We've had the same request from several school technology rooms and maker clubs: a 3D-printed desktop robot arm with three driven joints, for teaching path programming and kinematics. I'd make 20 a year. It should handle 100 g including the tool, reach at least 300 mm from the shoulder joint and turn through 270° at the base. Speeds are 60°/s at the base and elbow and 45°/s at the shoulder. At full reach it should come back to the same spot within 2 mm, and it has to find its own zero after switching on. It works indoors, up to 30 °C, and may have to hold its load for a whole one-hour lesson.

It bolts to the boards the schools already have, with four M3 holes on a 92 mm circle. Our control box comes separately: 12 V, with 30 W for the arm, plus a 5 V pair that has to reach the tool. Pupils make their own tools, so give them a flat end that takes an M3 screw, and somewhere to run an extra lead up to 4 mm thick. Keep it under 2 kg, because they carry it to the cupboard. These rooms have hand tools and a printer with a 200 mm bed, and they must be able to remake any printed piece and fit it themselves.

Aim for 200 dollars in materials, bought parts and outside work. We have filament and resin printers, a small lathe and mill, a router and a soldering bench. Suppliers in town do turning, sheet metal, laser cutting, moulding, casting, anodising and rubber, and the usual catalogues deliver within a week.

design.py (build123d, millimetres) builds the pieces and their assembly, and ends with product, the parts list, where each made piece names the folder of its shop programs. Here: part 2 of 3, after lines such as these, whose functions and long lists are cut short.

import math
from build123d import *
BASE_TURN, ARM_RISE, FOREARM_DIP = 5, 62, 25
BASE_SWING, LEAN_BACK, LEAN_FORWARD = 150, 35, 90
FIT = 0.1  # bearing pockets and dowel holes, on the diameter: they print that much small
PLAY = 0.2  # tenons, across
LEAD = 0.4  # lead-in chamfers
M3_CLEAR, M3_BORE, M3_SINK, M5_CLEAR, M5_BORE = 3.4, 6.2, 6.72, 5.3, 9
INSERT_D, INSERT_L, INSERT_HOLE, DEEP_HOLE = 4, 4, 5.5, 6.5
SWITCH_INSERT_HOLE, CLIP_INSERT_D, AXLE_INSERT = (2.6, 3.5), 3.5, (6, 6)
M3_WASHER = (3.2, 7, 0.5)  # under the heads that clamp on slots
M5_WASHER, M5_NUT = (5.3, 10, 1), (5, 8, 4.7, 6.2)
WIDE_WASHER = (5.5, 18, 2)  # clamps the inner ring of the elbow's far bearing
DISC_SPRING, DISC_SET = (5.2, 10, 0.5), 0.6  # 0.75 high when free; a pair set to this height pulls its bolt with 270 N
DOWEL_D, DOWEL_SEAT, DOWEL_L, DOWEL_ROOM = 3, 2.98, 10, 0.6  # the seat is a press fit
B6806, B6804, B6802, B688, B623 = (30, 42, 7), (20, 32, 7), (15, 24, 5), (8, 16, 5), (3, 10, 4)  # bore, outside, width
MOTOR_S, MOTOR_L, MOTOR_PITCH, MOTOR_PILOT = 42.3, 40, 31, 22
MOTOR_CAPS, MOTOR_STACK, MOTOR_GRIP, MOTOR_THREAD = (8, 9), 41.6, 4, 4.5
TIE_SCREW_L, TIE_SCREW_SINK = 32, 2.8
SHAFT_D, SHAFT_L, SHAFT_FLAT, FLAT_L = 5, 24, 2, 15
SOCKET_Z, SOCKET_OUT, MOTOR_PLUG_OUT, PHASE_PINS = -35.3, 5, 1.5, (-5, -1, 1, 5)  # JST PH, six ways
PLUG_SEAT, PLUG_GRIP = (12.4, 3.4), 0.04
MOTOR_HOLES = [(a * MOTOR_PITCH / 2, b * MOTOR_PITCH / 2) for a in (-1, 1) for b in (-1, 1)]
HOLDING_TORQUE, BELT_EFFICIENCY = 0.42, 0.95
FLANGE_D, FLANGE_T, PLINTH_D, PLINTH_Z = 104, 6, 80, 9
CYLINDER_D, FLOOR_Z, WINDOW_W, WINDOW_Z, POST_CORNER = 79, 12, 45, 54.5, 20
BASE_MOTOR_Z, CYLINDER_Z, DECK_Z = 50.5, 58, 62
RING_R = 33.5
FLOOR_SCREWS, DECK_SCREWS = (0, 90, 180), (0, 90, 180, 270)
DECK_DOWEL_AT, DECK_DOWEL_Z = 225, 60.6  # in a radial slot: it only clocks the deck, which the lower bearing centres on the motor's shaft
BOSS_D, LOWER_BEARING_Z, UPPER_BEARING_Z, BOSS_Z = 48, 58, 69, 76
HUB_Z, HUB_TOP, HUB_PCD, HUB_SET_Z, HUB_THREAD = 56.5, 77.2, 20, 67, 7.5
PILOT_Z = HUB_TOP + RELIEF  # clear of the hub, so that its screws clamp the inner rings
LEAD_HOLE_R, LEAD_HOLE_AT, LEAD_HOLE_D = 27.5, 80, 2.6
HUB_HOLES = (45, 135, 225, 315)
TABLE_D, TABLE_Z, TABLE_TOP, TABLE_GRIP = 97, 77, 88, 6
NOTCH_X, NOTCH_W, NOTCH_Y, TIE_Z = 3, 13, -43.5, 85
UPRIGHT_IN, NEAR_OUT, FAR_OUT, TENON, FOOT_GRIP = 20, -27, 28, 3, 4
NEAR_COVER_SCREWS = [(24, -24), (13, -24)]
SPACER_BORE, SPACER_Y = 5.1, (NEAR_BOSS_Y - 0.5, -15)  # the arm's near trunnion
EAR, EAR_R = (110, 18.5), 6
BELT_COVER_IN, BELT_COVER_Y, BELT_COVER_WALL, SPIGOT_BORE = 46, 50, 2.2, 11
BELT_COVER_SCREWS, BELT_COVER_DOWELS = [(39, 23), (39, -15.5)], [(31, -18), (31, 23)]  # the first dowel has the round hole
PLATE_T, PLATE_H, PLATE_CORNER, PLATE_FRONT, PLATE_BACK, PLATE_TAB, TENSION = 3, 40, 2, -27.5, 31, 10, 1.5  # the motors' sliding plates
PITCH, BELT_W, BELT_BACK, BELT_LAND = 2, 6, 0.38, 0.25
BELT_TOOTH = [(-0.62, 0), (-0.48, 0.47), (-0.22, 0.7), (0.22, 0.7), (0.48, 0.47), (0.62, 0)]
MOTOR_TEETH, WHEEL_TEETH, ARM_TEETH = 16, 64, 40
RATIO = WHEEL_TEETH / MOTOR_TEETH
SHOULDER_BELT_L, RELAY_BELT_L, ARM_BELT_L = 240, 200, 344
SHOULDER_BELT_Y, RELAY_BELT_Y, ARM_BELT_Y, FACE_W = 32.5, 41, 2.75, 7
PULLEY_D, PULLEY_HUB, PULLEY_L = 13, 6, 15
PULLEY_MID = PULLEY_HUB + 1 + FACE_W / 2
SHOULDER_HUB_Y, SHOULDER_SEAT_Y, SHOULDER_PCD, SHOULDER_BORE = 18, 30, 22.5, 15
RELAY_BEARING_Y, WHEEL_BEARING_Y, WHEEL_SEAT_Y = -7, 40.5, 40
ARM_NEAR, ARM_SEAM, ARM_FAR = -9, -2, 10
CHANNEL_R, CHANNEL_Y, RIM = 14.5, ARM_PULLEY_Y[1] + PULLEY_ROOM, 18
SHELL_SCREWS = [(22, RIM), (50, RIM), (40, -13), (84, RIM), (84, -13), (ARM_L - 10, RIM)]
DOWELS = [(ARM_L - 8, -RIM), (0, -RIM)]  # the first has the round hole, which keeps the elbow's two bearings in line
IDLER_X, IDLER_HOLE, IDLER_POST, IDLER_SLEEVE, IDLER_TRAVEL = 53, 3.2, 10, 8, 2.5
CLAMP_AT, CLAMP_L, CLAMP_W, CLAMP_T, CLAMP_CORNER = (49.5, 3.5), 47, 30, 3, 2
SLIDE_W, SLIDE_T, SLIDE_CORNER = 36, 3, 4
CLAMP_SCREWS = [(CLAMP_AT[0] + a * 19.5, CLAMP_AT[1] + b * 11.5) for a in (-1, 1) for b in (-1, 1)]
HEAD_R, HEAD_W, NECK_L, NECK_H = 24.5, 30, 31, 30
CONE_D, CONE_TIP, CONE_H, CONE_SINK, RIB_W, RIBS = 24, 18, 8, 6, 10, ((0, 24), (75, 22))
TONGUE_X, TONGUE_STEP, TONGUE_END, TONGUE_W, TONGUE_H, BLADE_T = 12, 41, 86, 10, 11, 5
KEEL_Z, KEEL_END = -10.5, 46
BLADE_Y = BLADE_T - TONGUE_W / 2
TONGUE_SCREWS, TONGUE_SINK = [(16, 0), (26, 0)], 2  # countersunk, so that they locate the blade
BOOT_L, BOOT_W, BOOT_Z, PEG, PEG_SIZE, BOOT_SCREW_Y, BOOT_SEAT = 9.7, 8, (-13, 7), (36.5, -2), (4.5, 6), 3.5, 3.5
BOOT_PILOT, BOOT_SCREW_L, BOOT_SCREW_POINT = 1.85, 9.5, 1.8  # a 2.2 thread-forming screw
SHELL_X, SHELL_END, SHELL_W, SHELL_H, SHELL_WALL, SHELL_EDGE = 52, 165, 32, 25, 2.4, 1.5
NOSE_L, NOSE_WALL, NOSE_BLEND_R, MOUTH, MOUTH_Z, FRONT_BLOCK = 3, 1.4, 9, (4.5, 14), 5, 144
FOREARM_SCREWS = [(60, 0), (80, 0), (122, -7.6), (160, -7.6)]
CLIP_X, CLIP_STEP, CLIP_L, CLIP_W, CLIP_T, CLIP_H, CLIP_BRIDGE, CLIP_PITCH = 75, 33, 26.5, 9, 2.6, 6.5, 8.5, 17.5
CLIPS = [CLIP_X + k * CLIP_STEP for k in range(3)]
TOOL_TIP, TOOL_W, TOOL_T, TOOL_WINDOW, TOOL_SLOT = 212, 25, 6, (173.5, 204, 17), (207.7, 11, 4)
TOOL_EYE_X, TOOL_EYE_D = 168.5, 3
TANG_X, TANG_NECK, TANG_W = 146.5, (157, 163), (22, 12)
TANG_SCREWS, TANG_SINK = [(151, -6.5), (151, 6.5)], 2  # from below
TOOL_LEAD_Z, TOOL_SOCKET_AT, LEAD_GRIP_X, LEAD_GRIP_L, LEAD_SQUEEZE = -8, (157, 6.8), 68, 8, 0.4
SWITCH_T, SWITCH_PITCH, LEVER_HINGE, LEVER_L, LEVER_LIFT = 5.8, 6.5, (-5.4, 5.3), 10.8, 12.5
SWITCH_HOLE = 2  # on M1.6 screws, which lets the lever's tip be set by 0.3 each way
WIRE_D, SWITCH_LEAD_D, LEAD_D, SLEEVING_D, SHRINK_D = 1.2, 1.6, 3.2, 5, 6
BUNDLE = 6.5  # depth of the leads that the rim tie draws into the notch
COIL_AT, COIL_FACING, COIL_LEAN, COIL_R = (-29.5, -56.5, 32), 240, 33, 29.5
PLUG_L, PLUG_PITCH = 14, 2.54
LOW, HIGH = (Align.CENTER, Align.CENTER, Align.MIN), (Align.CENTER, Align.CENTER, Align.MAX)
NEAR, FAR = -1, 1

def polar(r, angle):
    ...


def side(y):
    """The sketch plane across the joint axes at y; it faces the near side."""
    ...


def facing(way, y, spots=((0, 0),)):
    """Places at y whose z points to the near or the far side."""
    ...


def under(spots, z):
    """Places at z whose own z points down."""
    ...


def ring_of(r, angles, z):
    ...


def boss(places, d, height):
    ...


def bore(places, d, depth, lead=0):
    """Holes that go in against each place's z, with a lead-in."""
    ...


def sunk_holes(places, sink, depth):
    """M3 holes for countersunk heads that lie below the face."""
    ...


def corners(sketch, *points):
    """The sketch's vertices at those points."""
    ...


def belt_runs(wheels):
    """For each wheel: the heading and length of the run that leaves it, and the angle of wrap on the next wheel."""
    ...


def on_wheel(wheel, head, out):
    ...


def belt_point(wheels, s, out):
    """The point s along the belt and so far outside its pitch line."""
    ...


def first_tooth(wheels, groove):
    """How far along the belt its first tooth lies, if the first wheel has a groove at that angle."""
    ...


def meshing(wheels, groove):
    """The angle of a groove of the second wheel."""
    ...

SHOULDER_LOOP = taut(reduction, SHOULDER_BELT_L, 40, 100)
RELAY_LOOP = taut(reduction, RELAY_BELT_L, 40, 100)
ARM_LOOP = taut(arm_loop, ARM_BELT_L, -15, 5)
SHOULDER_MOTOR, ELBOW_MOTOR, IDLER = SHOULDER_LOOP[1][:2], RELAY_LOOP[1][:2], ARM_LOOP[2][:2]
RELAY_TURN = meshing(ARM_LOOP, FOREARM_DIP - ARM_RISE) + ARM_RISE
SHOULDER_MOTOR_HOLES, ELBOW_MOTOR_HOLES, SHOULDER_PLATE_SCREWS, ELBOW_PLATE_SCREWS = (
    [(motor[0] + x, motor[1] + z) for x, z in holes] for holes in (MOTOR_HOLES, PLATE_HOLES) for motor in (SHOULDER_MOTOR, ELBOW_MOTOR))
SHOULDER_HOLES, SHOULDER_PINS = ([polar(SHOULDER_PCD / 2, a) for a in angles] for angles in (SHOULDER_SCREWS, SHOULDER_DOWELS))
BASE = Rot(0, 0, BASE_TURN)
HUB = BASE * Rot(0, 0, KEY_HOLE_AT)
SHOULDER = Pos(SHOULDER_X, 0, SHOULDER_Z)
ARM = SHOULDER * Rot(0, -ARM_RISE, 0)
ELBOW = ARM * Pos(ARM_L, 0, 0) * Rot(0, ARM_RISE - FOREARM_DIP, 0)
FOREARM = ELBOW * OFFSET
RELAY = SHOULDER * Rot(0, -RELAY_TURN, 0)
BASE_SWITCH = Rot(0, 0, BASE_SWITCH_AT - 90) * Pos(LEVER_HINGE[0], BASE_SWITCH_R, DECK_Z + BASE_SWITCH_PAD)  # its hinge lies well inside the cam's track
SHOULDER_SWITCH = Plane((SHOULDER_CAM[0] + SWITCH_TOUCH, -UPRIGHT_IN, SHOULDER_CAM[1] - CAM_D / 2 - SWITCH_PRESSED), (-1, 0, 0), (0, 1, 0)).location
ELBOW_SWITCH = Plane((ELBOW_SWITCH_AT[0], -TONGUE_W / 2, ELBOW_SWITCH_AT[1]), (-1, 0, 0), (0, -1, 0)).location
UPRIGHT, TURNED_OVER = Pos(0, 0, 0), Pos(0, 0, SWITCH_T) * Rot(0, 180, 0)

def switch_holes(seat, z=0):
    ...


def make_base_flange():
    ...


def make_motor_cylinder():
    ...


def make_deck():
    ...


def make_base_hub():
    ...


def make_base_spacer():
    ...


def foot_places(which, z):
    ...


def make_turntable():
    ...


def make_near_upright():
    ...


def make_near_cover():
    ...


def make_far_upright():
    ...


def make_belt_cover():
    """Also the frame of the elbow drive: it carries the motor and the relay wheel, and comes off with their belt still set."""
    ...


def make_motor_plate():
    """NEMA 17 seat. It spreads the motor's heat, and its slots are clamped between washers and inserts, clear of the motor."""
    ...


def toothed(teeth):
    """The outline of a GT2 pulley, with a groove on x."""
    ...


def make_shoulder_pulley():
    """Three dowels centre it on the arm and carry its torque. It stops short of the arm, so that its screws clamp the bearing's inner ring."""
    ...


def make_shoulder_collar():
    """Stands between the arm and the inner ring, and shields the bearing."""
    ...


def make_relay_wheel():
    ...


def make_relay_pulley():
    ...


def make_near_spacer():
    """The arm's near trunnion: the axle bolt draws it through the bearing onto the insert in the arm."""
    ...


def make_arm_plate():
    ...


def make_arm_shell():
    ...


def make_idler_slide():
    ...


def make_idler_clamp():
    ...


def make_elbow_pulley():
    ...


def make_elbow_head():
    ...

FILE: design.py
def make_tongue():
    half = TONGUE_W / 2
    with BuildPart() as tongue:
        with BuildSketch(Plane.XY) as plan:
            Polygon((TONGUE_X, -half), (TONGUE_END, -half), (TONGUE_END, half), (TONGUE_STEP, half), (TONGUE_STEP, BLADE_Y), (TONGUE_X, BLADE_Y), align=None)
            fillet(corners(plan, (TONGUE_STEP, half)), 1.5)
        extrude(amount=TONGUE_H / 2, both=True)
        with BuildSketch(side(BLADE_Y)):  # keel under the blade
            Polygon((TONGUE_X, 0), (TONGUE_X, KEEL_Z), (KEEL_END, KEEL_Z), (SHELL_X - 1, -TONGUE_H / 2), (SHELL_X - 1, 0), align=None)
        extrude(amount=BLADE_T)
        chamfer(tongue.edges().group_by(Axis.X)[0], LEAD)
        with BuildSketch(side(BLADE_Y)):  # peg for the lead boot
            with Locations(PEG):
                SlotOverall(PEG_SIZE[1], PEG_SIZE[0], rotation=90)
        extrude(amount=-BOOT_W)
        chamfer(tongue.edges().group_by(Axis.Y)[-1], LEAD)
        bore([Pos(PEG[0], BOOT_SCREW_Y, PEG[1] + PEG_SIZE[1] / 2)], BOOT_PILOT, PEG_SIZE[1])
        bore(facing(NEAR, -half, TONGUE_SCREWS), INSERT_D, BLADE_T)
        bore(facing(NEAR, -half, FOREARM_SCREWS[:2]), M3_CLEAR, TONGUE_W)
        bore(switch_holes(ELBOW_SWITCH), *SWITCH_INSERT_HOLE)
    return tongue.part


def make_lead_boot():
    with BuildPart() as boot:
        with BuildSketch(side(BLADE_Y)) as outline:
            with Locations((NECK_L + BOOT_L / 2 + PLAY / 2, sum(BOOT_Z) / 2)):
                Rectangle(BOOT_L, BOOT_Z[1] - BOOT_Z[0])
            fillet(outline.vertices().group_by(Axis.X)[-1], 7.5)
        extrude(amount=-BOOT_W)
        fillet(boot.edges().group_by(Axis.Y)[-1].sort_by(Axis.X)[1:], 4)
        with BuildSketch(side(BLADE_Y)):
            with Locations(PEG):
                SlotOverall(PEG_SIZE[1] + PLAY, PEG_SIZE[0] + PLAY, rotation=90)
        extrude(amount=-BOOT_W, mode=Mode.SUBTRACT)
        with Locations((PEG[0], BOOT_SCREW_Y, BOOT_Z[1])):
            CounterBoreHole(1.2, 2.4, BOOT_Z[1] - BOOT_SEAT, BOOT_Z[1] - TOOL_LEAD_Z)
        with Locations((NECK_L + 1.4, BLADE_Y, BOOT_Z[0])):  # room for the bend of the tool's lead
            Box(BOOT_L, 3.6, TOOL_LEAD_Z + 1.2 - BOOT_Z[0], align=Align.MIN, mode=Mode.SUBTRACT)
    return boot.part


def tang_outline(play=0):
    with BuildSketch() as tang:
        for x0, x1, w in ((TANG_X, TANG_NECK[0], TANG_W[0]), (*TANG_NECK, TANG_W[1]), (TANG_NECK[1], TOOL_TIP, TOOL_W)):
            with Locations(((x0 + x1) / 2, 0)):
                Rectangle(x1 - x0 + play, w + play)
    return tang.sketch


def forearm_half(way):
    """The half of the shell on the cone's side (FAR in the forearm's frame) or on the arm's."""
    length, mid, top = SHELL_END - SHELL_X, (SHELL_X + SHELL_END) / 2, SHELL_H / 2
    with BuildPart() as half:
        with Locations((mid, 0, 0)):
            Box(length, SHELL_W, SHELL_H)
        chamfer(half.edges().filter_by(Axis.X), SHELL_EDGE)
        with BuildSketch(Plane.YZ.offset(SHELL_END)):
            Rectangle(SHELL_W, SHELL_H - 2 * SHELL_EDGE)
        with BuildSketch(Plane.YZ.offset(SHELL_END + NOSE_L)):
            Rectangle(TOOL_W + 2 * NOSE_WALL, TOOL_T + 2 * NOSE_WALL)
        loft()
        with BuildSketch(side(0)):  # the nose blends into the bracket above and below
            root, tip = (SHELL_END, top - SHELL_EDGE), (SHELL_END + NOSE_L, TOOL_T / 2 + NOSE_WALL)
            with BuildLine():
                RadiusArc(root, tip, -NOSE_BLEND_R)
                Polyline(tip, (tip[0], root[1]), root)
            make_face()
            mirror(about=Plane.XZ)
        extrude(amount=SHELL_W, both=True, mode=Mode.SUBTRACT)
        with BuildSketch(side(0)):  # the hollow, round its bosses
            with Locations(((TONGUE_END + SHELL_WALL + FRONT_BLOCK) / 2, 0)):
                RectangleRounded(FRONT_BLOCK - TONGUE_END - SHELL_WALL, SHELL_H - 2 * SHELL_WALL, 2)
            with Locations(*FOREARM_SCREWS):
                Circle(4.4, mode=Mode.SUBTRACT)
            with Locations(*[(x, top) for x in CLIPS]):
                Rectangle(9, 14, mode=Mode.SUBTRACT)
        extrude(amount=SHELL_W / 2 - SHELL_WALL, both=True, mode=Mode.SUBTRACT)
        with Locations((SHELL_X, 0, 0)):  # seat of the tongue
            Box(2 * (TONGUE_END - SHELL_X) + PLAY, TONGUE_W, TONGUE_H + PLAY, mode=Mode.SUBTRACT)
        extrude(Pos(0, 0, -TOOL_T / 2) * tang_outline(PLAY), amount=TOOL_T + PLAY, mode=Mode.SUBTRACT)  # two screws draw the tang down on this seat's floor
        sunk_holes(under(TANG_SCREWS, -top), TANG_SINK, top - TOOL_T / 2)
        with Locations((SHELL_X, 0, TOOL_LEAD_Z)):  # way of the tool's lead
            Box(2 * (TONGUE_END + 2 * SHELL_WALL - SHELL_X), 6, 2.4, mode=Mode.SUBTRACT)
        with Locations((LEAD_GRIP_X, 0, TOOL_LEAD_Z)):  # the halves close on it here and take its pull
            Box(LEAD_GRIP_L, 6, 2.4)
            Box(LEAD_GRIP_L, 2 * WIRE_D - LEAD_SQUEEZE, WIRE_D, mode=Mode.SUBTRACT)
        with Locations((TOOL_SOCKET_AT[0], 0, TOOL_SOCKET_AT[1])):
            Box(PLUG_L + PLAY, PLUG_PITCH + PLAY, 2 * PLUG_PITCH + PLAY, mode=Mode.SUBTRACT)
            Box(3 * PLUG_L, PLUG_PITCH + PLAY, 3.6, mode=Mode.SUBTRACT)
        with BuildSketch(Plane.YZ.offset(SHELL_END + NOSE_L)):  # mouth for the tool's plug, running out in the seam
            with Locations((0, MOUTH_Z)):
                Ellipse(MOUTH[0] / 2, MOUTH[1] / 2)
        extrude(amount=-NOSE_L - PLAY, mode=Mode.SUBTRACT)
        with Locations(Pos(mid, 0, top) * Rot(45, 0, 0)):  # the seam's edges are broken
            Box(length, LEAD, LEAD, mode=Mode.SUBTRACT)
        bore([Pos(x, y * CLIP_PITCH / 2, top) for x in CLIPS for y in (-1, 1)], CLIP_INSERT_D, INSERT_HOLE)
        split(bisect_by=Plane.XZ, keep=Keep.BOTTOM if way == FAR else Keep.TOP)
        if way == FAR:
            bore(facing(NEAR, TONGUE_W / 2, FOREARM_SCREWS[:2]), INSERT_D, DEEP_HOLE)
            bore(facing(NEAR, 0, FOREARM_SCREWS[2:]), INSERT_D, DEEP_HOLE)
        else:
            for spots, seat in ((FOREARM_SCREWS[:2], 11), (FOREARM_SCREWS[2:], 8)):
                with Locations(*facing(NEAR, -SHELL_W / 2, spots)):
                    CounterBoreHole(M3_CLEAR / 2, M3_BORE / 2, SHELL_W / 2 - seat)
    return half.part


def make_outer_half():
    return forearm_half(FAR)


def make_inner_half():
    return forearm_half(NEAR)


def make_clip():
    with BuildPart() as clip:
        with BuildSketch():
            SlotOverall(CLIP_L, CLIP_W, rotation=90)
        extrude(amount=CLIP_T)
        chamfer(clip.edges().group_by(Axis.Z)[-1], LEAD)
        with BuildSketch(Plane.YZ):
            Trapezoid(CLIP_BRIDGE + 2, CLIP_H, 80, align=(Align.CENTER, Align.MIN))
        extrude(amount=CLIP_W / 2, both=True)
        with BuildSketch(Plane.YZ):
            RectangleRounded(5, 2 * (CLIP_H - 2), 1)
        extrude(amount=CLIP_W, both=True, mode=Mode.SUBTRACT)
        with GridLocations(0, CLIP_PITCH, 1, 2):
            Hole(1.4)
    return clip.part


def make_tool_bracket():
    with BuildPart() as bracket:
        with BuildSketch() as plan:
            add(tang_outline())
            fillet(plan.vertices().group_by(Axis.X)[-1], 1.5)
        extrude(amount=TOOL_T / 2, both=True)
        chamfer([e for level in (0, -1) for e in bracket.edges().group_by(Axis.Z)[level]], LEAD)
        with BuildSketch():
            with Locations((sum(TOOL_WINDOW[:2]) / 2, 0)):
                RectangleRounded(TOOL_WINDOW[1] - TOOL_WINDOW[0], TOOL_WINDOW[2], 1)
            with Locations((TOOL_SLOT[0], 0)):
                SlotOverall(*TOOL_SLOT[1:], rotation=90)
            with Locations((TOOL_EYE_X, 0)):
                Circle(TOOL_EYE_D / 2)
            with Locations((TOOL_TIP, 0)):  # centre mark
                Rectangle(0.7, 0.7, rotation=45)
        extrude(amount=TOOL_T, both=True, mode=Mode.SUBTRACT)
        bore(under(TANG_SCREWS, -TOOL_T / 2), INSERT_D, TOOL_T)
    return bracket.part


# ==== Bought parts
def make_motor_case():
    front, rear = MOTOR_CAPS
    with BuildPart() as case:
        for z, length, across, corner in ((0, front, MOTOR_S, 3.5), (-front, MOTOR_L - front - rear, MOTOR_STACK, 4.8), (rear - MOTOR_L, rear, MOTOR_S, 3)):
            with BuildSketch(Plane.XY.offset(z)) as section:
                Rectangle(across, across)
                chamfer(section.vertices(), corner)
                fillet(section.vertices(), 2)
            extrude(amount=-length)
        fillet(case.edges().group_by(Axis.Z)[0], 0.6)
        Cylinder(MOTOR_PILOT / 2, 2, align=LOW)
        Hole(SHAFT_D / 2 + FIT)
        bore([Pos(0, 0, -front)], 26.4, MOTOR_L - front - rear)
        bore([Pos(x, y, 0) for x, y in MOTOR_HOLES], 3, MOTOR_THREAD)
        back = Pos(0, 0, -MOTOR_L) * Rot(180, 0, 0)
        bore([back], 8.5, 2, LEAD)
        with Locations(*[back * Pos(x, y, 0) for x, y in MOTOR_HOLES]):
            CounterBoreHole(1.5, 3, TIE_SCREW_SINK, TIE_SCREW_SINK + TIE_SCREW_L)
    return case.part


def make_motor_rotor():
    front, rear = MOTOR_CAPS
    with BuildPart() as rotor:
        boss([Pos(0, 0, 0.5 - MOTOR_L)], SHAFT_D, MOTOR_L + SHAFT_L - 0.5)
        chamfer(rotor.edges().filter_by(GeomType.CIRCLE), 0.3)
        boss([Pos(0, 0, rear - MOTOR_L + FIT)], 26.2, MOTOR_L - front - rear - 2 * FIT)
        with Locations((SHAFT_FLAT + 1, 0, SHAFT_L)):
            Box(2, SHAFT_D, FLAT_L, align=HIGH, mode=Mode.SUBTRACT)
    return rotor.part


SOCKET = Pos(0, -MOTOR_S / 2 - SOCKET_OUT, SOCKET_Z) * Rot(90, 0, 0)  # its mouth, in the motor's frame


def make_motor_socket():
    with BuildPart() as socket:
        with Locations(SOCKET):
            Box(14, 5, SOCKET_OUT, align=HIGH)
            Box(*PLUG_SEAT, SOCKET_OUT - 1, align=HIGH, mode=Mode.SUBTRACT)
            with Locations((0, 2, 0)):  # key
                Box(8, 2, 2, align=HIGH, mode=Mode.SUBTRACT)
            with Locations((0, 0, 1 - SOCKET_OUT)):
                with GridLocations(2, 0, 6, 1):
                    Box(0.5, 0.5, 3, align=LOW)
    return socket.part


def make_motor_plug():
    with BuildPart() as plug:
        Box(PLUG_SEAT[0], PLUG_SEAT[1] + PLUG_GRIP, SOCKET_OUT - 1, align=HIGH)
        Box(13.6, 4.4, MOTOR_PLUG_OUT, align=LOW)
        with Locations((0, 2, 0)):
            Box(7.6, 0.8, 1.8, align=HIGH)
        with Locations((0, 0, 1 - SOCKET_OUT)):
            with GridLocations(2, 0, 6, 1):
                Box(0.5, 0.5, 3.2, align=LOW, mode=Mode.SUBTRACT)
    return plug.part


def make_motor_pulley():
    with BuildPart() as pulley:
        Cylinder(PULLEY_D / 2, PULLEY_HUB + 1, align=LOW)
        with BuildSketch(Plane.XY.offset(PULLEY_HUB + 1)):
            add(toothed(MOTOR_TEETH))
        extrude(amount=FACE_W)
        boss([Pos(0, 0, PULLEY_L - 1)], PULLEY_D, 1)
        Hole(SHAFT_D / 2)
        bore([Rot(0, 0, a) * Pos(PULLEY_D / 2, 0, PULLEY_HUB / 2) * Rot(0, 90, 0) for a in (0, 90)], 3, PULLEY_D / 2)
    return pulley.part


def make_belt(wheels, length, groove):
    start = first_tooth(wheels, groove)
    with BuildPart() as belt:
        with BuildSketch():
            with BuildLine():
                for (a, b), head, span, wrap in belt_runs(wheels):
                    Line(on_wheel(a, head, BELT_BACK), on_wheel(b, head, BELT_BACK))
                    ThreePointArc(*[on_wheel(b, head + wrap * k, BELT_BACK) for k in (0, 0.5, 1)])
            make_face()
            teeth = [belt_point(wheels, start + k * PITCH + s, -BELT_LAND - depth) for k in range(length // PITCH) for s, depth in BELT_TOOTH]
            add(Face(Wire.make_polygon(teeth)), mode=Mode.SUBTRACT)
        extrude(amount=BELT_W / 2, both=True)
    return belt.part


def make_inner_ring(size):
    d, outside, width = size
    with BuildPart() as ring:
        Cylinder(d / 2 + 0.16 * (outside - d), width, align=LOW)
        Hole(d / 2)
    return ring.part


def make_outer_ring(size):
    d, outside, width = size
    with BuildPart() as ring:
        Cylinder(outside / 2, width, align=LOW)
        chamfer(ring.edges().filter_by(GeomType.CIRCLE), 0.2)
        Hole(d / 2 + 0.16 * (outside - d) + 0.05)
        bore([Pos(0, 0, width), Rot(180, 0, 0)], d + 0.74 * (outside - d), 0.3)  # the shields lie below the rings' faces
    return ring.part


def hex_socket(z, key, depth):
    with BuildSketch(Plane.XY.offset(z)) as socket:
        RegularPolygon(key / 2, 6, major_radius=False)
    extrude(socket.sketch, amount=-depth, mode=Mode.SUBTRACT)


def shank(d, length):
    with BuildPart() as rod:
        Cylinder(d / 2, length, align=HIGH)
        chamfer(rod.edges().group_by(Axis.Z)[0], 0.12 * d)
    return rod.part


def make_cap_screw(d, length):
    head, key = {1.6: (3, 1.5), 3: (5.5, 2.5), 5: (8.5, 4)}[d]
    with BuildPart() as screw:
        Cylinder(head / 2, d, align=LOW)
        chamfer(screw.edges().group_by(Axis.Z)[-1], 0.09 * d)
        hex_socket(d, key, 0.55 * d)
        add(shank(d, length))
    return screw.part


def make_button_screw(d, length, head, height, key):
    with BuildPart() as screw:
        with BuildSketch(Plane.XZ):
            with BuildLine():
                Polyline((0.2 * head, height), (0, height), (0, 0), (head / 2, 0), (head / 2, 0.15 * height))
                RadiusArc((head / 2, 0.15 * height), (0.2 * head, height), -0.55 * head)
            make_face()
        revolve(axis=Axis.Z)
        hex_socket(height, key, 0.65 * height)
        add(shank(d, length))
    return screw.part


def make_countersunk_screw(length):
    with BuildPart() as screw:
        add(shank(3, length))
        Cone(1.5, M3_SINK / 2, M3_SINK / 2 - 1.5, align=HIGH)
        hex_socket(0, 2, 1.3)
    return screw.part


def make_tapping_screw():
    with BuildPart() as screw:
        Cylinder(2.1, 1.8, align=LOW)
        fillet(screw.edges().group_by(Axis.Z)[-1], 0.8)
        with Locations((0, 0, 1.8)):
            with PolarLocations(0, 2, angular_range=180):
                Box(2.2, 0.5, 1, align=HIGH, mode=Mode.SUBTRACT)
        Cylinder(1.1, BOOT_SCREW_L - BOOT_SCREW_POINT, align=HIGH)
        with Locations((0, 0, -BOOT_SCREW_L)):
            Cone(0.2, 1.1, BOOT_SCREW_POINT, align=LOW)
    return screw.part


def make_set_screw(d, length):
    with BuildPart() as screw:
        add(shank(d, length))
        hex_socket(0, d / 2, 0.39 * length)
    return screw.part


def make_lock_nut(d, flats, body, height):
    with BuildPart() as nut:
        with BuildSketch():
            RegularPolygon(flats / 2, 6, major_radius=False)
        extrude(amount=body)
        Cylinder(0.47 * flats, height, align=LOW)
        fillet(nut.edges().group_by(Axis.Z)[-1], 0.5)
        Hole(d / 2)
    return nut.part


def make_sleeve(d, outside, length, align=LOW):
    with BuildPart() as sleeve:
        Cylinder(outside / 2, length, align=align)
        Hole(d / 2)
    return sleeve.part


def make_insert(d, length):
    return make_sleeve(d, d + 1, length, HIGH)


def make_disc_spring():
    """As set, with its inner edge on z = 0."""
    bore_r, rim_r, thick = DISC_SPRING[0] / 2, DISC_SPRING[1] / 2, DISC_SPRING[2]
    with BuildPart() as disc:
        with BuildSketch(Plane.XZ):
            Polygon((bore_r, 0), (rim_r, DISC_SET - thick), (rim_r, DISC_SET), (bore_r, thick), align=None)
        revolve(axis=Axis.Z)
    return disc.part


def make_dowel():
    with BuildPart() as pin:
        Cylinder(DOWEL_D / 2, DOWEL_L, align=LOW)
        chamfer(pin.edges().filter_by(GeomType.CIRCLE), 0.3)
    return pin.part


def make_switch_case():
    with BuildPart() as case:
        with BuildSketch() as outline:
            with Locations((0, 1.75)):
                Rectangle(12.8, 6.5)
            chamfer(outline.vertices(), LEAD)
            with GridLocations(SWITCH_PITCH, 0, 2, 1):
                Circle(SWITCH_HOLE / 2, mode=Mode.SUBTRACT)
        extrude(amount=SWITCH_T)
        with Locations((0, -3.25, SWITCH_T / 2)):
            with GridLocations(5.08, 0, 3, 1):
                Box(0.5, 3.5, 1.2)
        with Locations((*LEVER_HINGE, SWITCH_T / 2)):
            Cylinder(0.65, 3.4, mode=Mode.SUBTRACT)
    return case.part


def make_switch_lever():
    with BuildPart() as lever:
        with Locations(Pos(*LEVER_HINGE, SWITCH_T / 2) * Rot(0, 0, LEVER_LIFT)):
            Cylinder(0.6, 3.2)
            Box(LEVER_L, 0.3, 3.2, align=(Align.MIN, Align.CENTER, Align.CENTER))
    return lever.part


def make_flat_plug(ways, rows):
    """A crimp housing of 2.54 mm pitch; its mouth looks along x."""
    with BuildPart() as plug:
        Box(PLUG_L, ways * PLUG_PITCH, rows * PLUG_PITCH)
        with Locations(Plane.YZ.offset(PLUG_L / 2)):
            with GridLocations(PLUG_PITCH, PLUG_PITCH, ways, rows):
                Box(1, 1, 6, align=HIGH, mode=Mode.SUBTRACT)
        with Locations((2, 0, rows * PLUG_PITCH / 2)):
            with GridLocations(0, PLUG_PITCH, 1, ways):
                Box(2.4, 1.4, 0.5, align=HIGH, mode=Mode.SUBTRACT)
    return plug.part


def make_cable_tie(length, width, radius, head):
    with BuildPart() as tie:
        with BuildSketch():
            RectangleRounded(length + 2, width + 2, radius + 1)
            RectangleRounded(length, width, radius, mode=Mode.SUBTRACT)
        extrude(amount=1.25, both=True)
        with Locations((head, -width / 2 - 1.8, 0)):
            Box(4.5, 3.2, 4.4)
    return tie.part


def shifted(places, z):
    return [place * Pos(0, 0, z) for place in places]


def within(frame, places):
    return [frame * place for place in places]


# ---- Where the bought parts sit
BASE_MOTOR = BASE * Pos(0, 0, BASE_MOTOR_Z)
MOTOR_SEATS = [(SHOULDER_MOTOR, UPRIGHT_IN, FAR), (ELBOW_MOTOR, BELT_COVER_Y + PLATE_T, NEAR)]
PLATES = [SHOULDER * facing(way, y, [spot])[0] for spot, y, way in MOTOR_SEATS]
MOTORS = [BASE_MOTOR] + [SHOULDER * Plane((x, y, z), (0, 0, -way), (0, way, 0)).location for (x, z), y, way in MOTOR_SEATS]
SPINDLES = [SHOULDER * Pos(x, 0, z) * Rot(0, -turn, 0) for (x, z), turn in ((SHOULDER_MOTOR, meshing(SHOULDER_LOOP, ARM_RISE) + 180), (ELBOW_MOTOR, meshing(RELAY_LOOP, RELAY_TURN) + 180))]
ROTORS = [HUB * Pos(0, 0, BASE_MOTOR_Z)] + [spindle * facing(way, y)[0] for spindle, (spot, y, way) in zip(SPINDLES, MOTOR_SEATS)]
PULLEYS = [SPINDLES[0] * facing(NEAR, SHOULDER_BELT_Y + PULLEY_MID)[0], SPINDLES[1] * facing(FAR, RELAY_BELT_Y - PULLEY_MID)[0]]
PULLEY_SCREWS = [pulley * Rot(0, 0, a) * Pos(tip + 4, 0, PULLEY_HUB / 2) * Rot(0, 90, 0) for pulley in PULLEYS for a, tip in ((0, SHAFT_FLAT), (90, SHAFT_D / 2))]
SWITCH_SEATS = [BASE * BASE_SWITCH, SHOULDER * SHOULDER_SWITCH, FOREARM * ELBOW_SWITCH]
SWITCHES = [seat * lay for seat, lay in zip(SWITCH_SEATS, (TURNED_OVER, UPRIGHT, UPRIGHT))]

LARGE_BEARINGS = [Pos(0, 0, LOWER_BEARING_Z), Pos(0, 0, UPPER_BEARING_Z), SHOULDER * facing(FAR, UPRIGHT_IN)[0]]
SMALL_BEARINGS = [SHOULDER * facing(FAR, y)[0] for y in (RELAY_BEARING_Y, WHEEL_BEARING_Y)] + within(ELBOW, facing(FAR, CHANNEL_Y))
DRAW_SEATS = within(RELAY, facing(FAR, WHEEL_SEAT_Y + M5_WASHER[2])) + within(ELBOW, facing(FAR, CHANNEL_Y + B6802[2] + WIDE_WASHER[2]))  # two disc springs lie on each washer
DRAW_STACK = 2 * DISC_SET
IDLER_Y = ARM_NEAR + IDLER_SLEEVE
IDLER_BEARINGS = [ARM * facing(FAR, IDLER_Y + k * B623[2], [IDLER])[0] for k in (0, 1)]
CLIP_HOLES = [FOREARM * Pos(x, y * CLIP_PITCH / 2, SHELL_H / 2) for x in CLIPS for y in (-1, 1)]
COIL = Pos(*COIL_AT) * Rot(0, 0, COIL_FACING + 90) * Rot(90 - COIL_LEAN, 0, 0)
COIL_TIES = [COIL * Rot(0, 0, a) * Pos(COIL_R, 0, 0) * Rot(-90, 0, 0) * Rot(0, 0, 180) for a in (92, 292)]
PLUGS = [Pos(-1, -86, 11) * Rot(0, 0, -25) * Rot(35, -12, 0), Pos(2, -77, 17) * Rot(0, 0, -20) * Rot(35, -28, 0), Pos(10, 76, PLUG_PITCH / 2) * Rot(0, 0, 70)]
LEAD_HOLE = BASE * Rot(0, 0, LEAD_HOLE_AT) * Pos(LEAD_HOLE_R, 0, 0)
SLOT_SEATS = within(SHOULDER, facing(NEAR, UPRIGHT_IN, SHOULDER_PLATE_SCREWS) + facing(FAR, BELT_COVER_Y + PLATE_T, ELBOW_PLATE_SCREWS))
TOOL_SOCKET = FOREARM * Pos(TOOL_SOCKET_AT[0], 0, TOOL_SOCKET_AT[1]) * Rot(90, 0, 0)


def point(frame, *at):
    return (frame * Pos(*at)).position


def heading(frame, *way):
    return (point(frame, *way) - frame.position).normalized()


def held(body, frame, *points):
    """Points of a cable on a body: x, y, z in the frame, and the cable's direction where that is fixed."""
    return [(body, point(frame, *p[:3]), heading(frame, *p[3:]) if p[3:] else None) for p in points]


def cable(d, finish, stops):
    spots = [spot for body, spot, way in stops]
    steps = [(b - a).normalized() for a, b in zip(spots, spots[1:])]
    ways = [(a + b).normalized() for a, b in zip(steps[:1] + steps, steps + steps[-1:])]
    return {"d": d, "finish": finish, "through": [[body, spot, way or smooth] for (body, spot, way), smooth in zip(stops, ways)]}


def coiled(strand):
    """One of the three leads on its turn and a half round the coil."""
    r = COIL_R + strand * (LEAD_D + 0.1)
    turns = [(a, -1.7 + 3.4 * min(max((a - 292) / 160, 0), 1)) for a in range(92, 653, 40)]
    return held("turntable", COIL, *[(*polar(r, a), depth, *polar(1, a + 90), 0) for a, depth in turns])


def each(name, *numbers):
    """The copies of a piece: each("Clip", 3) all three, each("Clip", 2, 3) the second to the third."""
    first, last = (1, *numbers)[-2:]
    return [f"{name}-{k}" for k in range(first, last + 1)]


def put(copies, way, travel=25):
    return {"put": [copies] if isinstance(copies, str) else copies, "from": way, "travel": travel}


if __name__ == "__main__":
    m3 = {length: make_cap_screw(3, length) for length in (6, 8, 10, 12, 16, 20, 35)}
    insert, washer, disc_spring, motor_plate = make_insert(3, INSERT_L), make_sleeve(*M5_WASHER), make_disc_spring(), make_motor_plate()
    case, rotor, tie_screw, socket, plug, pulley = make_motor_case(), make_motor_rotor(), make_cap_screw(3, TIE_SCREW_L), make_motor_socket(), make_motor_plug(), make_motor_pulley()
    inner = {size: make_inner_ring(size) for size in (B6806, B6804, B6802, B688, B623)}
    outer = {size: make_outer_ring(size) for size in (B6806, B6804, B6802, B688, B623)}
    switch, lever, switch_screw, switch_insert = make_switch_case(), make_switch_lever(), make_cap_screw(1.6, 8), make_insert(1.6, 3)
    clip, clip_screw, clip_insert = make_clip(), make_button_screw(2.5, 6, 4.7, 1.4, 1.5), make_insert(2.5, 4)
    shell_screw, sunk_screw, pulley_screw, dowel = make_countersunk_screw(16), make_countersunk_screw(12), make_set_screw(3, 4), make_dowel()
    axle_nut, slot_washer, coil_tie = make_lock_nut(*M5_NUT), make_sleeve(*M3_WASHER), make_cable_tie(10.6, 7.4, 3, 0)
    assembly = Compound(children=[
        BASE * make_base_flange(),  # Base flange-1
        BASE * make_motor_cylinder(),  # Motor cylinder-1
        BASE * make_deck(),  # Deck-1
        HUB * Pos(0, 0, HUB_Z) * make_base_hub(),  # Base hub-1
        HUB * Pos(0, 0, LOWER_BEARING_Z + B6806[2]) * make_base_spacer(),  # Base spacer-1
        Pos(0, 0, 0) * make_turntable(),  # Turntable-1
        SHOULDER * make_near_upright(),  # Near upright-1
        SHOULDER * make_near_cover(),  # Near cover-1
        SHOULDER * make_far_upright(),  # Far upright-1
        SHOULDER * make_belt_cover(),  # Belt cover-1
        *[place * motor_plate for place in PLATES],  # Motor plate
        ARM * make_shoulder_pulley(),  # Shoulder pulley-1
        ARM * facing(FAR, ARM_FAR)[0] * make_shoulder_collar(),  # Shoulder collar-1
        RELAY * make_relay_wheel(),  # Relay wheel-1
        RELAY * make_relay_pulley(),  # Relay pulley-1
        ARM * facing(FAR, SPACER_Y[0])[0] * make_near_spacer(),  # Near spacer-1
        ARM * make_arm_plate(),  # Arm plate-1
        ARM * make_arm_shell(),  # Arm shell-1
        ARM * facing(NEAR, ARM_NEAR)[0] * make_idler_slide(),  # Idler slide-1
        ARM * Pos(0, ARM_NEAR - SLIDE_T, 0) * make_idler_clamp(),  # Idler clamp-1
        ELBOW * make_elbow_pulley(),  # Elbow pulley-1
        FOREARM * make_elbow_head(),  # Elbow head-1
        FOREARM * make_tongue(),  # Tongue-1
        FOREARM * make_lead_boot(),  # Lead boot-1
        FOREARM * make_outer_half(),  # Outer half-1
        FOREARM * make_inner_half(),  # Inner half-1
        FOREARM * make_tool_bracket(),  # Tool bracket-1
        *[FOREARM * Pos(x, 0, SHELL_H / 2) * clip for x in CLIPS],  # Clip
        *[place * case for place in MOTORS],  # Motor case
        *[place * rotor for place in ROTORS],  # Motor rotor
        *[place * Pos(x, y, TIE_SCREW_SINK - MOTOR_L) * Rot(180, 0, 0) * tie_screw for place in MOTORS for x, y in MOTOR_HOLES],  # Motor tie screw
        *[place * socket for place in MOTORS],  # Motor socket
        *[place * SOCKET * plug for place in MOTORS[1:]],  # Motor plug
        *[place * pulley for place in PULLEYS],  # Motor pulley
        *[place * pulley_screw for place in PULLEY_SCREWS],  # Pulley screw
        SHOULDER * facing(NEAR, SHOULDER_BELT_Y)[0] * make_belt(SHOULDER_LOOP, SHOULDER_BELT_L, ARM_RISE),  # Shoulder belt-1
        SHOULDER * facing(NEAR, RELAY_BELT_Y)[0] * make_belt(RELAY_LOOP, RELAY_BELT_L, RELAY_TURN),  # Relay belt-1
        ARM * facing(NEAR, ARM_BELT_Y)[0] * make_belt(ARM_LOOP, ARM_BELT_L, FOREARM_DIP - ARM_RISE),  # Arm belt-1
        *[place * outer[B6806] for place in LARGE_BEARINGS],  # Large bearing outer ring
        *[place * inner[B6806] for place in LARGE_BEARINGS],  # Large bearing inner ring
        *[place * outer[B6802] for place in SMALL_BEARINGS],  # Axle bearing outer ring
        *[place * inner[B6802] for place in SMALL_BEARINGS],  # Axle bearing inner ring
        SHOULDER * facing(NEAR, -UPRIGHT_IN)[0] * outer[B688],  # Near bearing outer ring-1
        SHOULDER * facing(NEAR, -UPRIGHT_IN)[0] * inner[B688],  # Near bearing inner ring-1
        ELBOW * facing(NEAR, ARM_SEAM)[0] * outer[B6804],  # Elbow bearing outer ring-1
        ELBOW * facing(NEAR, ARM_SEAM)[0] * inner[B6804],  # Elbow bearing inner ring-1
        *[place * outer[B623] for place in IDLER_BEARINGS],  # Idler bearing outer ring
        *[place * inner[B623] for place in IDLER_BEARINGS],  # Idler bearing inner ring
        *[place * switch for place in SWITCHES],  # Home switch
        *[place * lever for place in SWITCHES],  # Switch lever
        *[place * switch_screw for seat in SWITCH_SEATS for place in switch_holes(seat, SWITCH_T)],  # Switch screw
        *[place * switch_insert for seat in SWITCH_SEATS for place in switch_holes(seat)],  # Switch insert
        *[BASE * place * m3[8] for place in ring_of(RING_R, FLOOR_SCREWS, FLOOR_Z)],  # Floor screw
        *[BASE * place * insert for place in ring_of(RING_R, FLOOR_SCREWS, PLINTH_Z)],  # Floor insert
        *[BASE * place * m3[8] for place in ring_of(RING_R, DECK_SCREWS, DECK_Z)],  # Deck screw
        *[BASE * place * insert for place in ring_of(RING_R, DECK_SCREWS, CYLINDER_Z)],  # Deck insert
        BASE * Pos(*polar(RING_R, DECK_DOWEL_AT), DECK_DOWEL_Z - DOWEL_L) * dowel,  # Deck dowel-1
        *[BASE_MOTOR * Pos(x, y, MOTOR_GRIP) * m3[8] for x, y in MOTOR_HOLES],  # Motor screw
        *[place * Pos(x, y, PLATE_T) * m3[6] for place in PLATES for x, y in MOTOR_HOLES],  # Short motor screw
        *[place * slot_washer for place in SLOT_SEATS],  # Slot washer
        HUB * Pos(SHAFT_FLAT + 12, 0, HUB_SET_Z) * Rot(0, 90, 0) * make_set_screw(3, 12),  # Hub set screw-1
        *[HUB * place * m3[12] for place in ring_of(HUB_PCD / 2, HUB_HOLES, PILOT_Z + TABLE_GRIP)],  # Hub screw
        *[place * m3[8] for k in (0, 1) for place in foot_places(k, TABLE_TOP - TENON - FOOT_GRIP)],  # Foot screw
        *[place * insert for k in (0, 1) for place in foot_places(k, TABLE_TOP - TENON)],  # Foot insert
        *[SHOULDER * place * m3[12] for place in facing(FAR, -UPRIGHT_IN, NEAR_COVER_SCREWS)],  # Near cover screw
        *[SHOULDER * place * insert for place in facing(FAR, NEAR_OUT, NEAR_COVER_SCREWS)],  # Near cover insert
        *[SHOULDER * place * m3[12] for place in facing(NEAR, UPRIGHT_IN, BELT_COVER_SCREWS)],  # Belt cover screw
        *[SHOULDER * place * insert for place in facing(NEAR, FAR_OUT, BELT_COVER_SCREWS)],  # Belt cover insert
        *[SHOULDER * place * dowel for place in facing(FAR, FAR_OUT - DOWEL_L / 2, BELT_COVER_DOWELS)],  # Belt cover dowel
        SHOULDER * facing(NEAR, UPRIGHT_IN, [EAR])[0] * m3[12],  # Ear screw-1
        SHOULDER * facing(NEAR, FAR_OUT, [EAR])[0] * insert,  # Ear insert-1
        *[place * m3[8] for place in shifted(SLOT_SEATS, M3_WASHER[2])],  # Plate screw
        *[place * insert for place in shifted(SLOT_SEATS, -PLATE_T)],  # Plate insert
        *[ARM * place * m3[16] for place in facing(FAR, SHOULDER_SEAT_Y, SHOULDER_HOLES)],  # Shoulder screw
        *[ARM * place * insert for place in facing(FAR, SHOULDER_HUB_Y, SHOULDER_HOLES)],  # Shoulder insert
        *[ARM * place * dowel for place in facing(FAR, SHOULDER_HUB_Y - DOWEL_L / 2, SHOULDER_PINS)],  # Shoulder dowel
        ARM * facing(NEAR, SPACER_Y[0] - M5_WASHER[2])[0] * make_cap_screw(5, 25),  # Shoulder axle-1
        ARM * facing(NEAR, SPACER_Y[1])[0] * make_insert(5, AXLE_INSERT[1]),  # Axle insert-1
        DRAW_SEATS[0] * Pos(0, 0, DRAW_STACK) * make_cap_screw(5, 50),  # Relay axle-1
        FOREARM * facing(FAR, HEAD_W / 2 + CONE_H - CONE_SINK)[0] * make_cap_screw(5, 70),  # Elbow axle-1
        *[place * washer for place in within(ARM, facing(NEAR, SPACER_Y[0])) + within(RELAY, facing(FAR, WHEEL_SEAT_Y))],  # Axle washer
        DRAW_SEATS[1] * make_sleeve(*WIDE_WASHER, HIGH),  # Bearing washer-1
        *[seat * lay * disc_spring for seat in DRAW_SEATS for lay in (Pos(0, 0, 0), Pos(0, 0, DRAW_STACK) * Rot(180, 0, 0))],  # Disc spring
        RELAY * facing(NEAR, RELAY_BEARING_Y + M5_NUT[3])[0] * axle_nut,  # Axle nut-1
        DRAW_SEATS[1] * Pos(0, 0, DRAW_STACK) * axle_nut,  # Axle nut-2
        *[ARM * place * shell_screw for place in facing(FAR, ARM_FAR, SHELL_SCREWS)],  # Shell screw
        *[ARM * place * insert for place in facing(FAR, ARM_SEAM, SHELL_SCREWS)],  # Shell insert
        *[ARM * place * dowel for place in facing(FAR, ARM_SEAM - DOWEL_L / 2, DOWELS)],  # Dowel
        *[ARM * place * m3[10] for place in facing(NEAR, ARM_NEAR - SLIDE_T - CLAMP_T, CLAMP_SCREWS)],  # Clamp screw
        *[ARM * place * insert for place in facing(NEAR, ARM_NEAR, CLAMP_SCREWS)],  # Clamp insert
        ARM * facing(NEAR, ARM_NEAR - SLIDE_T - IDLER_POST, [IDLER])[0] * m3[35],  # Idler screw-1
        ARM * facing(NEAR, ARM_NEAR - SLIDE_T, [IDLER])[0] * make_sleeve(3.2, 6, IDLER_POST),  # Idler post-1
        ARM * facing(FAR, ARM_NEAR, [IDLER])[0] * make_sleeve(3.2, 6, IDLER_SLEEVE),  # Idler sleeve-1
        ARM * facing(FAR, IDLER_Y + 2 * B623[2], [IDLER])[0] * make_lock_nut(3, 5.5, 2.4, 4),  # Idler nut-1
        *[FOREARM * place * sunk_screw for place in facing(NEAR, TONGUE_SINK - HEAD_W / 2, TONGUE_SCREWS)],  # Tongue screw
        *[FOREARM * place * insert for place in facing(NEAR, -TONGUE_W / 2, TONGUE_SCREWS)],  # Tongue insert
        *[FOREARM * place * sunk_screw for place in under(TANG_SCREWS, TANG_SINK - SHELL_H / 2)],  # Tang screw
        *[FOREARM * place * insert for place in under(TANG_SCREWS, -TOOL_T / 2)],  # Tang insert
        FOREARM * Pos(PEG[0], BOOT_SCREW_Y, BOOT_SEAT) * make_tapping_screw(),  # Boot screw-1
        *[FOREARM * place * m3[20] for place in facing(NEAR, -11, FOREARM_SCREWS[:2])],  # Root screw
        *[FOREARM * place * m3[12] for place in facing(NEAR, -8, FOREARM_SCREWS[2:])],  # Seam screw
        *[FOREARM * place * insert for place in facing(NEAR, TONGUE_W / 2, FOREARM_SCREWS[:2]) + facing(NEAR, 0, FOREARM_SCREWS[2:])],  # Forearm insert
        *[place * clip_screw for place in shifted(CLIP_HOLES, CLIP_T)],  # Clip screw
        *[place * clip_insert for place in CLIP_HOLES],  # Clip insert
        TOOL_SOCKET * make_flat_plug(2, 1),  # Tool socket-1
        PLUGS[0] * make_flat_plug(4, 2),  # Motor supply plug-1
        PLUGS[1] * make_flat_plug(3, 2),  # Signal plug-1
        PLUGS[2] * make_flat_plug(2, 1),  # Base switch plug-1
        Pos(NOTCH_X, NOTCH_Y + 1 - BUNDLE / 2, TIE_Z) * make_cable_tie(NOTCH_W + 4.2, BUNDLE + 2.1, 2, -6),  # Rim tie-1
        *[place * coil_tie for place in COIL_TIES],  # Coil tie
        LEAD_HOLE * Pos(0, 0, DECK_Z + 2.2) * make_cable_tie(SWITCH_LEAD_D, SWITCH_LEAD_D, 0.7, 0),  # Lead tie-1
    ])

    UP, DOWN, TO_NEAR, TO_FAR, WORLD = [0, 0, 1], [0, 0, -1], [0, -1, 0], [0, 1, 0], Pos(0, 0, 0)
    BLACK, PURPLE = "#1c1c1e plastic", "#8a4fd0 plastic"
    STEPPER, SWITCH = "NEMA stepper motor 17, 42 x 40, D shaft 5, 0.42 N m, 1.7 A", "subminiature microswitch with lever, 13 x 6, 3 A, normally closed"
    printed = {PURPLE: ["Base flange", "Near cover", "Belt cover", "Arm shell", "Elbow head", "Tongue", "Clip"],
               BLACK: ["Motor cylinder", "Deck", "Base spacer", "Turntable", "Near upright", "Far upright", "Shoulder pulley", "Shoulder collar", "Relay wheel", "Relay pulley", "Arm plate",
                       "Idler clamp", "Elbow pulley", "Lead boot", "Outer half", "Inner half", "Tool bracket"]}
    metal = {"aluminium 6061-T6": ["Base hub", "Near spacer"], "aluminium 5052-H32": ["Idler slide", "Motor plate"]}
    standard = {"ISO4762 M3x6": ["Short motor screw"], "ISO4762 M3x8": ["Floor screw", "Deck screw", "Motor screw", "Foot screw", "Plate screw"], "ISO4762 M3x10": ["Clamp screw"],
                "ISO4762 M3x12": ["Hub screw", "Ear screw", "Near cover screw", "Belt cover screw", "Seam screw"], "ISO4762 M3x16": ["Shoulder screw"], "ISO4762 M3x20": ["Root screw"],
                "ISO4762 M3x35": ["Idler screw"], "ISO4762 M5x25": ["Shoulder axle"], "ISO4762 M5x50": ["Relay axle"], "ISO4762 M5x70": ["Elbow axle"],
                "ISO10642 M3x12": ["Tongue screw", "Tang screw"], "ISO10642 M3x16": ["Shell screw"], "ISO7380 M2.5x6": ["Clip screw"],
                "ISO4026 M3x12": ["Hub set screw"], "ISO4026 M3x4": ["Pulley screw"], "TAPPING 2.2x9.5": ["Boot screw"], "ISO2338 3x10": ["Dowel", "Deck dowel", "Belt cover dowel", "Shoulder dowel"],
                "ISO7089 M5": ["Axle washer"], "ISO7089 M3": ["Slot washer"], "ISO7040 M5": ["Axle nut"], "ISO10511 M3": ["Idler nut"],
                "INSERT M1.6x3": ["Switch insert"], "INSERT M2.5x4": ["Clip insert"], "INSERT M5x6": ["Axle insert"],
                "INSERT M3x4": ["Floor insert", "Deck insert", "Foot insert", "Near cover insert", "Belt cover insert", "Ear insert", "Plate insert", "Shoulder insert", "Shell insert",
                                "Clamp insert", "Tongue insert", "Tang insert", "Forearm insert"],
                **{f"BEARING {size}": [f"{name} bearing outer ring", f"{name} bearing inner ring"] for name, size in (("Near", 688), ("Axle", 6802), ("Elbow", 6804), ("Idler", 623))}}

    def unit(name, material, finish, grams, **more):
        return {"bought": name, "material": material, "finish": finish, "grams": grams, **more}

    def tapped(d, pitch, start, end):
        return {"male": False, "d": d, "pitch": pitch, "from": start, "to": end}

    def bearing(name, k):
        return [f"{name} bearing outer ring-{k}", f"{name} bearing inner ring-{k}"]

    def motor(k):
        return [f"Motor {part}-{k}" for part in ("case", "rotor", "socket")] + each("Motor tie screw", 4 * k - 3, 4 * k)

    def home_switch(k, way):
        return [put(each("Switch insert", 2 * k - 1, 2 * k), way), put([f"Home switch-{k}", f"Switch lever-{k}"], way), put(each("Switch screw", 2 * k - 1, 2 * k), way)]

    def motor_on_plate(k, way):
        return [{"put": motor(k + 1)}, put(f"Motor plate-{k}", way, 30), put(each("Short motor screw", 4 * k - 3, 4 * k), way), put(f"Motor pulley-{k}", way),
                *[put(f"Pulley screw-{n + 1}", heading(PULLEY_SCREWS[n], 0, 0, 1), 6) for n in (2 * k - 2, 2 * k - 1)]]

    def draw_stack(k, seat):
        return [put(copy, TO_FAR) for copy in (seat, *each("Disc spring", 2 * k - 1, 2 * k))]

    pieces = {name: {"folder": name.lower().replace(" ", "_"), "material": "PETG", "finish": finish} for finish, names in printed.items() for name in names}
    pieces |= {name: {"folder": name.lower().replace(" ", "_"), "material": material, "finish": "aluminium"} for material, names in metal.items() for name in names}
    pieces |= {name: {"bought": size, "finish": "brass" if size.startswith("INSERT") else "stainless steel"} for size, names in standard.items() for name in names}
    for name, finish in (("Motor plate", "black anodised"), ("Plate screw", "blackened steel"), ("Slot washer", "blackened steel")):
        pieces[name]["finish"] = finish
    pieces["Base hub"]["threads"] = [tapped(3, 0.5, [*polar(HUB_PCD / 2, a), HUB_TOP - HUB_Z], [*polar(HUB_PCD / 2, a), HUB_TOP - HUB_Z - HUB_THREAD]) for a in HUB_HOLES] + [
        tapped(3, 0.5, [B6806[0] / 2, 0, HUB_SET_Z - HUB_Z], [SHAFT_D / 2, 0, HUB_SET_Z - HUB_Z])]
    pieces |= {
        "Switch screw": {"bought": "ISO4762 M1.6x8", "finish": "blackened steel"},
        "Motor case": unit(STEPPER, "laminated steel", "#2b2a28 paint", 217, threads=[tapped(3, 0.5, [x, y, 0], [x, y, -MOTOR_THREAD]) for x, y in MOTOR_HOLES]),
        "Motor rotor": unit(STEPPER, "steel", "ground steel", 54),
        "Motor tie screw": unit(STEPPER, "steel", "zinc steel", 2.2),
        "Motor socket": unit(STEPPER, "pa66", "white plastic", 0.5),
        "Motor plug": unit("JST PH plug, 6 ways, 2 A", "pa66", "white plastic", 0.3),
        "Motor pulley": unit("timing pulley GT2, 16 teeth, 6 mm belt, bore 5", "aluminium 6061", "aluminium", 3.3,
                             threads=[tapped(3, 0.5, [*polar(SHAFT_D / 2, a), PULLEY_HUB / 2], [*polar(PULLEY_D / 2, a), PULLEY_HUB / 2]) for a in (0, 90)]),
        **{name: unit(f"timing belt GT2, 6 wide, endless, {length} long, {length // PITCH} teeth", "rubber", "black rubber", round(length * 0.0075, 1), flexible=True)
           for name, length in (("Shoulder belt", SHOULDER_BELT_L), ("Relay belt", RELAY_BELT_L), ("Arm belt", ARM_BELT_L))},
        "Large bearing outer ring": unit("thin section bearing 6806-ZZ, 30 x 42 x 7, radial, 2.9 kN", "bearing steel", "ground steel", 15),
        "Large bearing inner ring": unit("thin section bearing 6806-ZZ, 30 x 42 x 7, radial, 2.9 kN", "bearing steel", "ground steel", 10),
        "Home switch": unit(SWITCH, "pbt", "black plastic", 0.5),
        "Switch lever": unit(SWITCH, "stainless steel 301", "stainless steel", 0.1),
        "Disc spring": unit("disc spring DIN 2093 A, 10 x 5.2 x 0.5, 325 N", "spring steel 51CrV4", "blackened steel", 0.22, flexible=True),
        "Bearing washer": unit("extra large washer ISO 7094 M5, 5.5 x 18 x 2", "steel", "zinc steel", 3.6),
        "Idler post": unit("aluminium round spacer M3 x 10, plain, outside 6, black anodised", "aluminium 6061", "black paint", 0.5),
        "Idler sleeve": unit("aluminium round spacer M3 x 8, plain, outside 6", "aluminium 6061", "aluminium", 0.4),
        "Tool socket": unit("crimp socket housing 1 x 2, 2.54 mm pitch, 3 A", "pbt", "black plastic", 0.3),
        "Motor supply plug": unit("crimp plug housing 2 x 4, 2.54 mm pitch, 3 A", "pbt", "black plastic", 1.2),
        "Signal plug": unit("crimp plug housing 2 x 3, 2.54 mm pitch, 3 A", "pbt", "black plastic", 0.9),
        "Base switch plug": unit("crimp plug housing 1 x 2, 2.54 mm pitch, 3 A", "pbt", "black plastic", 0.3),
        "Rim tie": unit("cable tie 2.5 x 100, nylon, 80 N", "pa66", "black plastic", 0.3, flexible=True),
        "Coil tie": unit("cable tie 2.5 x 100, nylon, 80 N", "pa66", "black plastic", 0.2, flexible=True),
        "Lead tie": unit("nylon cable tie, 2.5 wide, drawn tight on a 1.6 lead and trimmed", "pa66", "black plastic", 0.1),
    }

    # The harness. The sleeving holds the tool's pair and the elbow switch's lead; a shrink tube closes its mouth on the pair, which the forearm grips.
    # The rim tie is drawn tight on all leads. Above it 285 mm of sleeving hang free: the furthest pose takes 221 straight, and up to 270 round the elbow head.
    mouth = held("forearm", WORLD, (22.5, -25, 193, 0.3, -1, -0.1))
    shrink_tube = mouth + held("forearm", WORLD, (15, -55, 197, -0.4, -1, 0.2))
    in_tie = (NOTCH_X + 2.5, NOTCH_Y - BUNDLE + SLEEVING_D / 2, TIE_Z, -0.35, 0, -1)
    sleeving = shrink_tube[-1:] + held("upper arm", WORLD, (-13, -114, 209, -0.45, -1, 0.03)) + held(
        "turntable", WORLD, (-20, -135, 199, -0.1, -0.4, -1), (-18, -129, 178, 0.45, 0.85, -1), (-6, -109, 160, 0.6, 1, -0.8), (12, -77, 135, 0.45, 1, -0.8), (15, -51, 108, -0.3, 0.5, -1),
        in_tie, (-3, -52, 73, -0.7, -0.15, -0.7))
    signal_lead = sleeving[-1:] + coiled(1)
    motor_leads = [
        held("turntable", WORLD, (86.5, -16, 117, -0.4, -0.1, -1), (76, -17, 103.5), (57, -24, 106), (24, -35, 104.5), (5, -44.5, 97), (NOTCH_X - 1.8, NOTCH_Y - LEAD_D / 2, TIE_Z, -0.2, 0, -1), (-7, -46, 71)) + coiled(-1),
        held("turntable", WORLD, (73, 83, 126, 1, -1, 0), (84, 58, 122, 0, -1, -0.2), (82, 27, 118.5, 0, -1, 0), (80.5, 14, 131, 0, 0, 1), (85, 6, 146), (91, -5, 138), (89, -10, 119), (80, -19, 108.5), (70, -26, 107),
             (56, -28, 108), (24, -38, 107.5), (6, -47.5, 99), (NOTCH_X - 1.8, NOTCH_Y - BUNDLE + LEAD_D / 2, TIE_Z, -0.2, 0, -1), (-8, -49, 73)) + coiled(0)]
    tool_wires = [held("forearm", FOREARM, (TOOL_SOCKET_AT[0] - PLUG_L / 2, 0, TOOL_SOCKET_AT[1] + k, -1, 0, 0), (FRONT_BLOCK - 8, k, 5), (122, k, 0), (100, k, -6.5),
                       (88, k, TOOL_LEAD_Z, -1, 0, 0), (LEAD_GRIP_X - LEAD_GRIP_L, k, TOOL_LEAD_Z, -1, 0, 0), (SHELL_X - 1, 1.6 + k, TOOL_LEAD_Z, -1, 0, 0),
                       (39, 1.6 + k, TOOL_LEAD_Z, -1, 0, 0), (34.5, 1.6 + k, -13, 0, 0, -1)) + mouth for k in (-WIRE_D / 2, WIRE_D / 2)]
    elbow_switch_lead = held("forearm", SWITCHES[2], (-5.08, -4.5, SWITCH_T / 2, -1, 0.6, 0)) + held(
        "forearm", FOREARM, (50.6, -7.9, -4, 0, 0, -1), (50.4, -4, -12), (46, 0, -21), (38.5, -2, -29)) + mouth
    shoulder_switch_lead = held("turntable", SWITCHES[1], (-5.08, -4.5, SWITCH_T / 2, -1, -0.3, 0)) + held(
        "turntable", WORLD, (11, -21, 99), (12, -30, 95), (10.5, -41.5, 93), (in_tie[0] + 1, NOTCH_Y - SWITCH_LEAD_D / 2, TIE_Z, 0, 0, -1), (4.5, -45.5, 77)) + sleeving[-1:]
    base_switch_lead = held("base", SWITCHES[0], (-5.08, -4.5, SWITCH_T / 2, -1, 0, 0)) + held("base", LEAD_HOLE, (0, 5, 70), (0, 0, 65.5, 0, 0, -1), (0, 0, 22, 0, 0, -1), (8, 0, 14), (15, 0, 12)) + held(
        "base", WORLD, (5, 51, 8.5), (6, 60, 3)) + held("base", PLUGS[2], (-PLUG_L / 2, 0, 0, 1, 0, 0))
    colours = ["black plastic", "red plastic", "white plastic", "green plastic"]
    tails = [cable(WIRE_D, colours[k], coiled(strand)[-1:] + held("turntable", plug, (-PLUG_L / 2, (k - (ways - 1) / 2) * PLUG_PITCH, row * PLUG_PITCH / 2, 1, 0, 0)))
             for strand, plug, ways, row, wires in ((0, PLUGS[0], 4, 1, 4), (-1, PLUGS[0], 4, -1, 4), (1, PLUGS[1], 3, 1, 3), (1, PLUGS[1], 3, -1, 2)) for k in range(wires)]
    phases = [cable(WIRE_D, colour, held("turntable", place * SOCKET, (pin, 0, MOTOR_PLUG_OUT, 0, 0, 1)) + lead[:1])
              for place, lead in zip(MOTORS[1:], motor_leads) for colour, pin in zip(colours, PHASE_PINS)]

    shoulder_axis, elbow_axis = SHOULDER.position, ELBOW.position
    folded = 180 - ARM_RISE + FOREARM_DIP
    forward = 90 + LEAN_FORWARD - ARM_RISE
    forearm_up, forearm_out = heading(FOREARM, 0, 0, 1), heading(FOREARM, 1, 0, 0)
    shoulder_peak, elbow_peak = (RATIO * HOLDING_TORQUE * BELT_EFFICIENCY ** belts for belts in (1, 2))
    levers = [("base", "base lever"), ("turntable", "shoulder lever"), ("forearm", "elbow lever")]
    melted_in = {"Base flange": each("Floor insert", 3), "Motor cylinder": each("Deck insert", 4), "Deck": each("Switch insert", 2), "Near cover": each("Near cover insert", 2),
                 "Near upright": each("Foot insert", 2) + each("Switch insert", 3, 4), "Far upright": each("Foot insert", 3, 5) + each("Plate insert", 3),
                 "Belt cover": each("Plate insert", 4, 6) + each("Belt cover insert", 2) + ["Ear insert-1"], "Arm plate": each("Shell insert", 6) + each("Clamp insert", 4) + ["Axle insert-1"],
                 "Arm shell": each("Shoulder insert", 3), "Tongue": each("Tongue insert", 2) + each("Switch insert", 5, 6), "Outer half": each("Forearm insert", 4) + each("Clip insert", 6)[1::2],
                 "Inner half": each("Clip insert", 6)[::2], "Tool bracket": each("Tang insert", 2)}
    dowelled = [("Motor cylinder", ["Deck dowel-1"]), ("Far upright", each("Belt cover dowel", 2)), ("Arm plate", each("Dowel", 2)), ("Shoulder pulley", each("Shoulder dowel", 3))]
    product = {
        "name": "3D-printed desktop robot arm",
        "yearly": 20,
        "pieces": pieces,
        "bodies": {
            "base": ["Base flange-1"],
            "turntable": ["Turntable-1", "Base hub-1", "Base spacer-1", "Hub set screw-1", "Motor rotor-1", *each("Large bearing inner ring", 2), *each("Hub screw", 4),
                          "Near upright-1", "Near cover-1", "Far upright-1", "Belt cover-1", *each("Motor plate", 2), "Shoulder belt-1", "Relay belt-1",
                          "Large bearing outer ring-3", "Near bearing outer ring-1", "Axle bearing inner ring-2",
                          *[copy for k in (2, 3) for copy in motor(k) if "rotor" not in copy], *each("Motor plug", 2), *each("Short motor screw", 8),
                          *each("Foot screw", 5), *each("Foot insert", 5), *each("Near cover screw", 2), *each("Near cover insert", 2),
                          *each("Belt cover screw", 2), *each("Belt cover insert", 2), *each("Belt cover dowel", 2), "Ear screw-1", "Ear insert-1",
                          *each("Slot washer", 6), *each("Plate screw", 6), *each("Plate insert", 6), "Home switch-2", *each("Switch screw", 3, 4), *each("Switch insert", 3, 4),
                          "Rim tie-1", *each("Coil tie", 2), "Motor supply plug-1", "Signal plug-1"],  # in use the coil is let out to the controller and doesn't ride on the turntable
